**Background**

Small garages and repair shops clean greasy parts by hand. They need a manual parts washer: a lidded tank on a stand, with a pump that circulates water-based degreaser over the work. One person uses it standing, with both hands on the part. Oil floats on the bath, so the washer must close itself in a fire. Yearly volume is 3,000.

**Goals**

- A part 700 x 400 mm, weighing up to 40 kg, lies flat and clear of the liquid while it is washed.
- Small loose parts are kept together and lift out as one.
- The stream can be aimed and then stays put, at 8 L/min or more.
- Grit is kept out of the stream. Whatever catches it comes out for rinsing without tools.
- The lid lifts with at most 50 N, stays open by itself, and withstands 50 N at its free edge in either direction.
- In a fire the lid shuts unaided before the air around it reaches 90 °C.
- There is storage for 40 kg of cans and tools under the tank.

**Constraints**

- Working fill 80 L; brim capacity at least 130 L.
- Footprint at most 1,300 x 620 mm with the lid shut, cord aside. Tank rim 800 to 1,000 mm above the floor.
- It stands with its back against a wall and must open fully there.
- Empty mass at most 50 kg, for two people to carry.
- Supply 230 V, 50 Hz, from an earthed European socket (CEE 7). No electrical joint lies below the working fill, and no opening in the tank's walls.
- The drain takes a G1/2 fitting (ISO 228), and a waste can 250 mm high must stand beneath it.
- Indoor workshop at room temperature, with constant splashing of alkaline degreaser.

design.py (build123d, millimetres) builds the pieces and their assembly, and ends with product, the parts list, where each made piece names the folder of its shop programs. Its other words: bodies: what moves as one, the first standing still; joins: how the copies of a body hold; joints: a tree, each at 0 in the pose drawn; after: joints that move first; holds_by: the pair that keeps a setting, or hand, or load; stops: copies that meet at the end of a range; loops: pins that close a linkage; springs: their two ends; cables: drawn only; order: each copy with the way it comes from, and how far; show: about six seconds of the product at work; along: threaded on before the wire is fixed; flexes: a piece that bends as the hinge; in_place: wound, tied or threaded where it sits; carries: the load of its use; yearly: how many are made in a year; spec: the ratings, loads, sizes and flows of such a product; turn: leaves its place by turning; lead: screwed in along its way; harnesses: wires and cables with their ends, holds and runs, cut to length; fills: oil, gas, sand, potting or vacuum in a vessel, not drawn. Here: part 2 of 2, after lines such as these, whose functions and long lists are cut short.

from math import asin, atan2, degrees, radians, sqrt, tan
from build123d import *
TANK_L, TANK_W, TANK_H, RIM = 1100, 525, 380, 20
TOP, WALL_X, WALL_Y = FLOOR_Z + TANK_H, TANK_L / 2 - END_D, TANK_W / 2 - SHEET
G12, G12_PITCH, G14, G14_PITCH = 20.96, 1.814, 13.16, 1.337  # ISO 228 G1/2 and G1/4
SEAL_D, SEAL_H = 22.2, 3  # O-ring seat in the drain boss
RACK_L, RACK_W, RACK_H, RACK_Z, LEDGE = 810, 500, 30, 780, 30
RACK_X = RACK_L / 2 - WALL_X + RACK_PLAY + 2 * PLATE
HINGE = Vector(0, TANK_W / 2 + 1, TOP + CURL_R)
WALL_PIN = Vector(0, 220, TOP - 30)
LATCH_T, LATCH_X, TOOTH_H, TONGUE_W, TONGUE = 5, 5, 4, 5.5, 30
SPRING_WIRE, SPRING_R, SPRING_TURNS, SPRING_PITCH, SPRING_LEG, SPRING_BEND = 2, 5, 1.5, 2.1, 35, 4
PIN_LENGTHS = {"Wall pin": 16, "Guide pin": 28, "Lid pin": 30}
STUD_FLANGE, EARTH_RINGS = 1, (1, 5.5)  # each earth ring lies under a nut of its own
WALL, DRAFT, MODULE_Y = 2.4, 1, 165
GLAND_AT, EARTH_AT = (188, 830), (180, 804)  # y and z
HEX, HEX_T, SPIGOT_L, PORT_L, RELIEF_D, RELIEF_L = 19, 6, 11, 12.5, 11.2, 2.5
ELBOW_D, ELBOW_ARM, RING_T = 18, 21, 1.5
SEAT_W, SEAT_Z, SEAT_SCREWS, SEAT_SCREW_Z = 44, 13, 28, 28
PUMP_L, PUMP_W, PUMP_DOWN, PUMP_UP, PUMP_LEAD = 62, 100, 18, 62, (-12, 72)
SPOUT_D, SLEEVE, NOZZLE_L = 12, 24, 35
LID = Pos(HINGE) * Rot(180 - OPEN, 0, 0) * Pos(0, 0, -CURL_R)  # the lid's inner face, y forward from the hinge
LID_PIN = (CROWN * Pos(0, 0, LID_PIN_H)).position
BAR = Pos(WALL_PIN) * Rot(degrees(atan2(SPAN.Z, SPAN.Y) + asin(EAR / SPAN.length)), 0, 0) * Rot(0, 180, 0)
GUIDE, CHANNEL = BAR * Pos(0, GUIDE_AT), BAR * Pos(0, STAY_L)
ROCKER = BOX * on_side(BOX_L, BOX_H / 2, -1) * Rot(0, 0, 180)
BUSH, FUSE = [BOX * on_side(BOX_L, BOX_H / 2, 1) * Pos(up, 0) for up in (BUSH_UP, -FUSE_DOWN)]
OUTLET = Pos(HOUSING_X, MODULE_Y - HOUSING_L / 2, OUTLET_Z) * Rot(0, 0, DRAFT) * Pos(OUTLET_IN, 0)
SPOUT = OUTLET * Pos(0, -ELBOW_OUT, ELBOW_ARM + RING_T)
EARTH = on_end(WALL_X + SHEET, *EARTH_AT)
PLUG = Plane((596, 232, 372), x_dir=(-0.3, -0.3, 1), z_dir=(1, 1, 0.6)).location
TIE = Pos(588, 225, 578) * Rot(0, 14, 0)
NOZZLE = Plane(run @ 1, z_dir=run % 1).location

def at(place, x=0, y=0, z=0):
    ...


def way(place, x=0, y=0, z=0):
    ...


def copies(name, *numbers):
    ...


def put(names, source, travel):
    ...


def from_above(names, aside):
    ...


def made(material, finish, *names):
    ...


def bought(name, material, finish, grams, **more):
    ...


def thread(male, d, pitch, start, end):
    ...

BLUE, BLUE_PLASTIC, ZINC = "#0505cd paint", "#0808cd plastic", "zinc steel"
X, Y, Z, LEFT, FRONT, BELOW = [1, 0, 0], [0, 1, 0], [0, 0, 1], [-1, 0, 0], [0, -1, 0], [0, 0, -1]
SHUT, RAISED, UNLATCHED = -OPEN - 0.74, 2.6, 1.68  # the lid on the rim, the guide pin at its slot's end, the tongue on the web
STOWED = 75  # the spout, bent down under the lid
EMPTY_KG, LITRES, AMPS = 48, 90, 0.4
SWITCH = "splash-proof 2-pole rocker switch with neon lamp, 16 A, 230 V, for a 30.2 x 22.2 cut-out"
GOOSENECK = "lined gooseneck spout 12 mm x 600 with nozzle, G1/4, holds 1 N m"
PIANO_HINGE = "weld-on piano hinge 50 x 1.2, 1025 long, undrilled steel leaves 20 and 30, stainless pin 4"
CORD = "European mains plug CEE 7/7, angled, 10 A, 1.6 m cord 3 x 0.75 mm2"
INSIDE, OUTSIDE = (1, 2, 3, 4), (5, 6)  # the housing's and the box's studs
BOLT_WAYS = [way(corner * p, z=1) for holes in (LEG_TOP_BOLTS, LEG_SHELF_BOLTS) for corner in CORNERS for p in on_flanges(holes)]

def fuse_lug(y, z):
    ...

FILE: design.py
def switch_tab(x, y):
    return {"on": "Switch-1", "by": "spade 6.3", "at": at(ROCKER, x, y, -19), "out": way(ROCKER, z=-1)}


def three_core(d, start, end, live, neutral):
    return {"kind": "3x0.75 cable", "d": d, "from": start, "to": end,
            "cores": [[live, "L", "L", "brown", AMPS], [neutral, "N", "N", "blue", AMPS], ["PE", "PE", "PE", "green-yellow"]]}


def bolt_up(side):
    numbers = [n + 1 for n, w in enumerate(BOLT_WAYS) if Vector(w).dot(Vector(side)) > 0.5]
    path = [Vector(side) * -150, [0, 0, -60], Vector(side).cross(Vector(Z)) * TANK_L]
    return [put(copies("Stand screw", *numbers), side, 20), *[{"put": copies(name, *numbers), "path": path} for name in ("Stand washer", "Stand nut")]]


product = {
    "name": "Parts washer, 210 L, on a stand",
    "yearly": 3000,
    "pieces": {
        **made("steel DC01", BLUE, "Tank shell", "Left end", "Right end", "Ledge", "Wall rib", "Floor doubler", "Leg bracket", "Leg", "Lower shelf", "Work shelf", "Basket",
               "Lid", "Stiffener", "Shelf rib", "Lid bracket", "Wall bracket", "Stay channel", "Stay strap", "Elbow seat"),
        **made("mild steel S235", BLUE, "Drain boss", "Stay bar", "Latch", "Trigger", "Catch"),
        **made("stainless spring steel 301", "stainless steel 304", "Latch spring"),
        **made("PP V0", BLUE_PLASTIC, "Pump housing", "Switch box"),
        **made("PP", BLUE_PLASTIC, "Housing cover", "Filter cover"),
        **made("foam", "black", "Filter pad", "Box gasket"),  # the pad is open-cell polyether, the gasket closed-cell nitrile
        "Tank hinge leaf": bought(PIANO_HINGE, "steel DC01", BLUE, 240),
        "Lid hinge leaf": bought(PIANO_HINGE, "steel DC01", BLUE, 305),
        "Hinge pin": bought(PIANO_HINGE, "stainless steel 304", BLUE, 100),
        "Spigot": bought("hexagon double nipple G1/4, bore 8, nickel-plated brass", "brass", "nickel", 28,
                         threads=[thread(True, G14, G14_PITCH, [0, 0, z + side * RELIEF_L], [0, 0, z + side * SPIGOT_L]) for z, side in ((0, -1), (HEX_T, 1))]),
        "Stand screw": {"bought": "ISO7045 M6x12"},
        "Stand washer": bought("spring lock washer M6, DIN 127 B, 6.1 x 11.8 x 1.6", ZINC, ZINC, 0.9),
        "Stand nut": {"bought": "ISO4032 M6"},
        "Drain O-ring": {"bought": "ORING 18x2.5", "material": "rubber NBR"},
        "Drain plug": bought("screw plug DIN910 G1/2, steel, hexagon head 19", "mild steel S235", ZINC, 70, threads=[thread(True, G12, G12_PITCH, [0, 0, -SEAL_H], [0, 0, -14])]),
        "Warning label": bought("self-adhesive warning label 160 x 90", "PET", "#e0dc00 plastic", 4),
        **{name: bought(f"weld stud M4 x 12, ISO 13918 PT, {grade}", material, finish, 1, threads=[thread(True, 4, 0.7, [0, 0, 2], [0, 0, 12])])
           for name, grade, material, finish in (("Module stud", "stainless A2-50", "stainless steel 304", "stainless steel 304"),
                                                 ("Earth stud", "steel 4.8, copper plated", "mild steel S235", "copper plated steel"))},
        "Fusible link": bought("fusible link 74 C, 200 N, eyes at 36", "brass", "nickel", 8),
        "Link washer": {"bought": "ISO7089 M4"},
        "Link screw": {"bought": "ISO7045 M4x5"},
        **{name: bought(f"clevis pin ISO2341 B 6 x {n}, 1.6 mm cross hole, zinc-plated", "free-cutting steel", ZINC, 1.2 + 0.22 * n)
           for name, n in PIN_LENGTHS.items()},
        "Pin washer": {"bought": "ISO7089 M6"},
        "Split pin": bought("opened split pin ISO1234 1.6 x 12, in 6 mm pin, zinc-plated steel", "mild steel", ZINC, 0.2, flexible=True),  # soft wire, bent open after fitting, not springy
        "Pump": bought("submersible pump 230 V 50 W, 20 L/min free, 3.2 m head, IP68, thermally protected, G1/4 outlet, lead 3 x 0.75 mm2", "PP", "black plastic", 850,
                       threads=[thread(False, G14, G14_PITCH, [0, 0, 0], [0, PORT_L, 0])]
                       + [thread(False, 4, 0.7, [x, 0, SEAT_SCREW_Z], [x, 14, SEAT_SCREW_Z]) for x in (-SEAT_SCREWS / 2, SEAT_SCREWS / 2)]),
        "Sealing ring": bought("flat sealing ring 13.2 x 18 x 1.5, nylon, for G1/4", "PA6", "white plastic", 0.2),
        "Elbow": bought("elbow G1/4 female both ends, nickel-plated brass", "brass", "nickel", 55,
                        threads=[thread(False, G14, G14_PITCH, [0, 0, ELBOW_ARM], [0, 0, ELBOW_ARM - PORT_L]), thread(False, G14, G14_PITCH, [0, ELBOW_ARM, 0], [0, ELBOW_ARM - PORT_L, 0])]),
        "Seat screw": {"bought": "ISO7045 M4x16", "material": "stainless steel 304"},
        "Seat washer": bought("spring lock washer M4, DIN 127 B, 4.1 x 7.6 x 0.9", "stainless steel 304", "stainless steel 304", 0.2),
        "Spout": bought(GOOSENECK, "stainless steel 304", "chrome", 260),
        "Spout fitting": bought(GOOSENECK, "brass", "nickel", 35, threads=[thread(True, G14, G14_PITCH, [0, 0, 0], [0, 0, -SPIGOT_L])]),
        "Cover screw": {"bought": "TAPPING 4.2x13", "material": "stainless steel 304"},
        "Module washer": bought("large washer ISO7093 M4, 4.3 x 12 x 1", "stainless steel 304", "stainless steel 304", 0.8),
        "Module nut": {"bought": "ISO10511 M4", "material": "stainless steel 304"},
        "Gland": {"bought": "GLAND M12"},
        "Gland seal": bought("flat sealing ring 12 x 16 x 1.2, nitrile, for an M12 gland", "rubber NBR", "black rubber", 0.1),
        "Gland nut": bought("gland locknut M12 x 1.5, nylon", "PA6", "light grey", 1, threads=[thread(False, 12, 1.5, [0, 0, 0], [0, 0, 4])]),
        "Earth washer": bought("toothed lock washer M4, DIN 6798 A", "spring steel", ZINC, 0.1),
        "Earth nut": {"bought": "ISO4032 M4"},
        "Fuse holder": bought("splash-proof panel fuse holder 5 x 20, M12 x 1, 250 V, with fuse T 0.8 A", "pa66", "black plastic", 7, threads=[thread(True, 12, 1, [0, 0, 0], [0, 0, -9])]),
        "Fuse holder nut": bought("panel nut M12 x 1, nylon", "PA6", "black plastic", 0.4, threads=[thread(False, 12, 1, [0, 0, 0], [0, 0, 3])]),
        "Switch": bought(SWITCH, "pa66", "black plastic", 12),
        "Rocker": bought(SWITCH, "pc", "red plastic", 4),
        "Cord bush": bought("snap-in strain relief cord grip for 6.8 cord, 12 x 10.8 hole, 120 N", "pa6", "black plastic", 1.4),
        "Cord tie": bought("twist tie 4 x 100, round the hanked cord", "pvc", "black plastic", 0.5),
        "Mains plug": bought(CORD, "pvc", "black plastic", 38),
        "Plug contacts": bought(CORD, "brass, nickel plated", "nickel", 7),
    },
    "bodies": {
        "frame": ["Tank shell-1"],
        "lid": ["Lid-1", "Lid hinge leaf-1", "Stiffener-1", "Warning label-1", "Lid bracket-1", "Lid pin-1", "Split pin-3"],
        "bar": ["Stay bar-1", "Guide pin-1", "Pin washer-2", "Split pin-2", "Latch spring-1"],
        # Trigger and catch are fast with the channel until the link melts
        "channel": ["Stay channel-1", "Stay strap-1", "Trigger-1", "Catch-1", "Fusible link-1", "Link washer-1", "Link screw-1"],
        "latch": ["Latch-1"],
        "spout": ["Spout-1"],
        "rocker": ["Rocker-1"],
    },
    "joins": [
        *[[name, "Tank shell-1", "weld"] for name in ("Left end-1", "Right end-1", "Drain boss-1")],  # liquid-tight seams that also fill the corner reliefs
        *[[name, "Tank shell-1", "weld"] for name in ("Ledge-1", "Ledge-2", "Wall bracket-1", "Wall bracket-2", "Wall rib-1", "Tank hinge leaf-1", *copies("Floor doubler", 1, 2, 3, 4))],  # spot welds
        *[[f"Leg bracket-{n}", f"Floor doubler-{n}", "weld"] for n in (1, 2, 3, 4)],  # spot welds
        ["Lid bracket-1", "Stiffener-1", "weld"], ["Stiffener-1", "Lid-1", "weld"], ["Lid hinge leaf-1", "Lid-1", "weld"],  # spot welds
        *[[name, "Work shelf-1", "weld"] for name in copies("Shelf rib", 1, 2)],  # spot welds
        ["Stay strap-1", "Stay channel-1", "weld"], ["Catch-1", "Trigger-1", "weld"],  # short seams, the catch's round the back of its hub
        *[[name, "Right end-1", "weld"] for name in ("Earth stud-1", *copies("Module stud", *INSIDE, *OUTSIDE))],  # stud welds
        ["Warning label-1", "Lid-1", "glue"], ["Box gasket-1", "Right end-1", "glue"],  # self-adhesive
        ["Switch-1", "Switch box-1", "snap"], ["Cord bush-1", "Switch box-1", "snap"], ["Filter cover-1", "Housing cover-1", "snap"],
        ["Work shelf-1", "Ledge-1", "rests"], ["Work shelf-1", "Ledge-2", "rests"], ["Basket-1", "Work shelf-1", "rests"],
    ],
    "joints": [
        {"name": "lid", "type": "hinge", "on": "frame", "moves": "lid", "at": HINGE, "axis": LEFT, "range": [SHUT, RAISED],
         "after": {"latch": UNLATCHED, "spout": STOWED}, "holds_by": ["Latch-1", "Catch-1"]},
        {"name": "stay swing", "type": "hinge", "on": "frame", "moves": "bar", "at": WALL_PIN, "axis": X},
        # The guide pin runs in its slot, and the bar's end between web and strap
        {"name": "stay slide", "type": "slide", "on": "bar", "moves": "channel", "at": at(GUIDE), "axis": way(BAR, y=1)},
        # With the lid eased up, a finger pulls the tongue forward; its spring takes it back
        {"name": "latch", "type": "hinge", "on": "bar", "moves": "latch", "at": at(GUIDE), "axis": X, "range": [0, UNLATCHED], "after": {"lid": RAISED}},
        # The gooseneck bends any way along its length and holds by the friction of its own coils; one hinge at its root
        {"name": "spout", "type": "hinge", "on": "frame", "moves": "spout", "at": at(SPOUT, z=SLEEVE), "axis": X, "range": [0, STOWED],
         "flexes": "Spout-1", "holds_by": ["Spout-1", "Spout fitting-1"]},
        {"name": "rocker", "type": "hinge", "on": "frame", "moves": "rocker", "at": at(ROCKER, z=1.1), "axis": way(ROCKER, y=1), "range": [0, 16]},
    ],
    "loops": [{"between": ["channel", "lid"], "at": LID_PIN, "axis": X}],
    "stops": [
        {"joint": "lid", "at": SHUT, "between": ["Lid-1", "Tank shell-1"]},
        {"joint": "lid", "at": RAISED, "between": ["Stay channel-1", "Guide pin-1"]},
        {"joint": "latch", "at": 0, "between": ["Latch-1", "Catch-1"]},
        {"joint": "latch", "at": UNLATCHED, "between": ["Latch-1", "Stay channel-1"]},
    ],
    "springs": [{"copy": "Latch spring-1", "from": ["bar", at(GUIDE, 0, SPRING_LEG, -SPRING_R)], "to": ["latch", at(GUIDE, LATCH_X, SPRING_LEG, SPRING_R)]}],
    "order": [
        {"put": ["Tank shell-1"]},
        put(["Ledge-1", "Ledge-2"], LEFT, 850),
        put(copies("Wall bracket", 1, 2), FRONT, 60), put("Wall rib-1", Y, 20),
        put(["Drain boss-1", *copies("Floor doubler", 1, 2, 3, 4)], BELOW, 40), put(copies("Leg bracket", 1, 2, 3, 4), BELOW, 40),
        {"group": "end", "steps": [{"put": ["Right end-1"]}, put(copies("Module stud", *INSIDE), LEFT, 30), put(["Earth stud-1", *copies("Module stud", *OUTSIDE)], X, 30)]},
        put("Left end-1", LEFT, 30), put("@end", X, 40),
        put(["Tank hinge leaf-1", "Hinge pin-1", "Lid hinge leaf-1"], Z, 20),
        {"group": "lid", "steps": [{"put": ["Stiffener-1"]}, put("Lid bracket-1", way(LID, z=1), 20), put("Lid-1", way(LID, z=-1), 60)]},
        put("@lid", way(LID, z=-1), 60),
        put("Warning label-1", way(LID, z=1), 40),  # label, spring and link go on after the powder oven
        {"group": "strut", "steps": [{"put": ["Stay bar-1"]}, put("Latch spring-1", X, 20), put("Latch-1", LEFT, 20)]},
        {"group": "stay", "steps": [
            {"put": ["Stay channel-1"]}, put("Stay strap-1", way(BAR, z=1), 20), put("@strut", way(BAR, y=-1), 250),
            put("Guide pin-1", LEFT, 40), put("Pin washer-2", X, 10), put("Split pin-2", way(BAR, y=1), 15)]},
        {"put": ["@stay"], "path": [way(BAR, z=-250), [0, 0, 700]]},
        {"group": "trigger", "steps": [{"put": ["Trigger-1"]}, put("Catch-1", LEFT, 10)]},
        {"put": ["@trigger"], "path": [way(BAR, y=60), way(BAR, z=-250), [0, 0, 400]]},
        from_above(["Wall pin-1", "Lid pin-1"], 40), from_above(["Pin washer-1"], -10), put(copies("Split pin", 1, 3), way(BAR, y=1), 15),
        *[put(name, way(BAR, z=-1), 15) for name in ("Fusible link-1", "Link washer-1", "Link screw-1")],
        put(copies("Leg", 1, 4), LEFT, 150), put("Lower shelf-1", X, 150), put(copies("Leg", 2, 3), X, 150),
        *[step for side in (FRONT, X, Y, LEFT) for step in bolt_up(side)],
        {"group": "drain", "steps": [{"put": ["Drain plug-1"]}, put("Drain O-ring-1", Z, 20)]}, put("@drain", BELOW, 30),
        {"group": "pump", "steps": [
            {"put": ["Pump housing-1"]}, put("Pump-1", way(OUTLET, x=-1), 80),
            *[put(name, way(OUTLET, y=-1), 20) for name in ("Spigot-1", "Elbow-1")],
            put("Elbow seat-1", Z, 20), *[put(copies(name, 1, 2), way(OUTLET, y=-1), 20) for name in ("Seat washer", "Seat screw")]]},
        from_above(["@pump"], -30), *[from_above(copies(name, *INSIDE), -100) for name in ("Module washer", "Module nut")],
        # The gland comes on the pump's lead, whose terminals pass the tank's hole and the nut one by one
        {"group": "gland", "steps": [{"put": ["Gland-1"]}, put("Gland seal-1", X, 10)]}, from_above(["@gland"], -100), put("Gland nut-1", X, 30),
        put("Box gasket-1", X, 30),
        {"group": "switch", "steps": [{"put": ["Switch box-1"]}, put(["Switch-1", "Rocker-1"], way(ROCKER, z=1), 35),
                                      put("Fuse holder-1", way(FUSE, z=1), 35), put("Fuse holder nut-1", way(FUSE, z=-1), 30),
                                      put(["Mains plug-1", "Plug contacts-1"], X, 50), {"put": ["Cord tie-1"], "in_place": "tied"},
                                      put("Cord bush-1", way(BUSH, z=1), 20)]},  # the bush goes in closed round the cord
        *[put(f"Earth {name}-{n}", X, 20) for n in (1, 2) for name in ("washer", "nut")],  # the wired box is held beside the stud
        put("@switch", X, 40), *[put(copies(name, *OUTSIDE), X, 60) for name in ("Module washer", "Module nut")],
        from_above(["Housing cover-1"], -20), from_above(copies("Cover screw", 1, 2), -20),
        {"group": "filter", "steps": [{"put": ["Filter cover-1"]}, put("Filter pad-1", X, 20)]}, put("@filter", Z, 340),
        put("Sealing ring-1", Z, 20), put(["Spout fitting-1", "Spout-1"], Z, 20),  # it is screwed in straight and bent afterwards
        {"group": "shelf", "steps": [{"put": ["Work shelf-1"]}, put(copies("Shelf rib", 1, 2), BELOW, 40)]},
        {"put": ["@shelf"], "turn": {"at": [RACK_X, RACK_W / 2, RACK_Z], "axis": LEFT, "angle": 30}, "path": [[0, -500, 289]]},
        put("Basket-1", Z, 230),
    ],
    "show": [
        {"move": {"rocker": 16}, "seconds": 0.4}, {"light": True, "seconds": 0.8}, {"move": {"rocker": 0}, "light": False, "seconds": 0.3},
        {"move": {"spout": STOWED}, "seconds": 0.8}, {"move": {"lid": RAISED}, "seconds": 0.2}, {"move": {"latch": UNLATCHED}, "seconds": 0.3},
        {"move": {"lid": SHUT}, "seconds": 1.4}, {"move": {"lid": RAISED}, "seconds": 1.4},
        {"move": {"latch": 0}, "seconds": 0.2}, {"move": {"lid": 0}, "seconds": 0.2}, {"move": {"spout": 0}, "seconds": 0.8},
    ],
    "harnesses": [{
        "name": "Mains", "after": "Cord bush-1",
        "ends": {
            "plug": {"on": "Plug contacts-1", "drawn": "Mains plug-1", "by": "mould", "at": at(PLUG, 50, 0, 27), "out": way(PLUG, x=1)},
            "cord": {"by": "strip", "at": at(BUSH, z=-14), "along": way(BUSH, z=-1)},
            "fuse": fuse_lug(0, -28), "neutral": switch_tab(0, 5.5),
            "earth": {"on": "Earth stud-1", "by": "ring M4", "at": at(EARTH, z=EARTH_RINGS[0]), "out": FRONT, "row": X},
        },
        "holds": {
            "grip": {"by": "Cord bush-1", "at": at(BUSH), "along": way(BUSH, z=-1)},
            **{f"tie {n}": {"by": "Cord tie-1", "at": at(TIE * Rot(0, 0, -72 * n), y=-5.8), "along": way(TIE, z=(-1) ** n)} for n in range(5)},
        },
        "runs": [
            ["plug", 150, "tie 0", 260, [622, 195, 670], [612, 235, 680], "tie 1", 270, [574, 255, 492], [553, 196, 497], "tie 2",
             250, [608, 230, 670], [598, 270, 660], "tie 3", 340, [578, 265, 430], [592, 215, 440], "tie 4", 280, [603, 238, 760], "grip", 14, "cord"],
            ["cord", 44, "fuse"], ["cord", 58, "neutral"], ["cord", 105, [566, 172, 822], [560, 152, 803], "earth"],
        ],
        "cables": [three_core(6.8, "plug", "cord", "L", "N")],
        "wires": [["L", "cord.L", "fuse.1", "0.75 mm2 brown", AMPS], ["N", "cord.N", "neutral.1", "0.75 mm2 blue", AMPS], ["PE", "cord.PE", "earth.1", "0.75 mm2 green-yellow"]],
    }, {
        "name": "Pump lead", "after": "Gland nut-1",
        "ends": {
            "pump": {"on": "Pump-1", "by": "lead", "at": at(OUTLET * Pos(0, WALL), *PUMP_LEAD, PUMP_UP + 8), "out": Z},
            "lead": {"by": "strip", "at": [WALL_X + 9, *GLAND_AT], "along": X},
            "out": {**switch_tab(10, 0), "pins": {"L": at(ROCKER, 10, -5.5, -19), "N": at(ROCKER, 10, 5.5, -19)}, "fitted_in_place": True},
            "bond": {"on": "Earth stud-1", "by": "ring M4", "at": at(EARTH, z=EARTH_RINGS[1]), "out": [0, -1, 1], "row": X, "after": "Earth nut-1", "fitted_in_place": True},
        },
        "holds": {"gland": {"by": "Gland-1", "at": [WALL_X - 10, *GLAND_AT], "along": X}},
        "runs": [["pump", 95, "gland", 19, "lead"], ["lead", 70, [558, 180, 840], "out"], ["lead", 90, [548, 180, 832], [540, 150, 824], "bond"]],
        "cables": [three_core(6, "pump", "lead", "L1", "N1")],
        "wires": [["L1", "lead.L", "out.L", "0.75 mm2 brown", AMPS], ["N1", "lead.N", "out.N", "0.75 mm2 blue", AMPS], ["PE", "lead.PE", "bond.1", "0.75 mm2 green-yellow"]],
    }, {
        "name": "Fused live", "after": "Fuse holder nut-1",
        "ends": {"fuse": fuse_lug(4.9, -25), "live": switch_tab(0, -5.5)},
        "runs": [["fuse", 46, "live"]],
        "wires": [["LF", "fuse.1", "live.1", "0.75 mm2 brown", AMPS]],
    }],
    "carries": [{"on": ["Work shelf-1"], "newtons": 500}, {"on": ["Lower shelf-1"], "newtons": 500}],
    "fills": [{"in": "Tank shell-1", "of": "water", "litres": LITRES}],  # a water-based degreaser
    "spec": {
        "volts": 230, "watts": 50, "grams": 1000 * (EMPTY_KG + LITRES),  # filled
        "mates": [["Drain boss-1", "G1/2 port"], ["Elbow-1", "G1/4 port"]],
        "flows": [{"of": "water", "bar": 0.32, "in": at(OUTLET, 0, WALL + PUMP_W / 2, -PUMP_DOWN - 5), "out": at(SPOUT * NOZZLE, z=NOZZLE_L - 3), "bore": 7.5}],
        "work": [{"drive": "lid", "by": "hand", "out": "stay slide", "travel": 68}],
    },
}
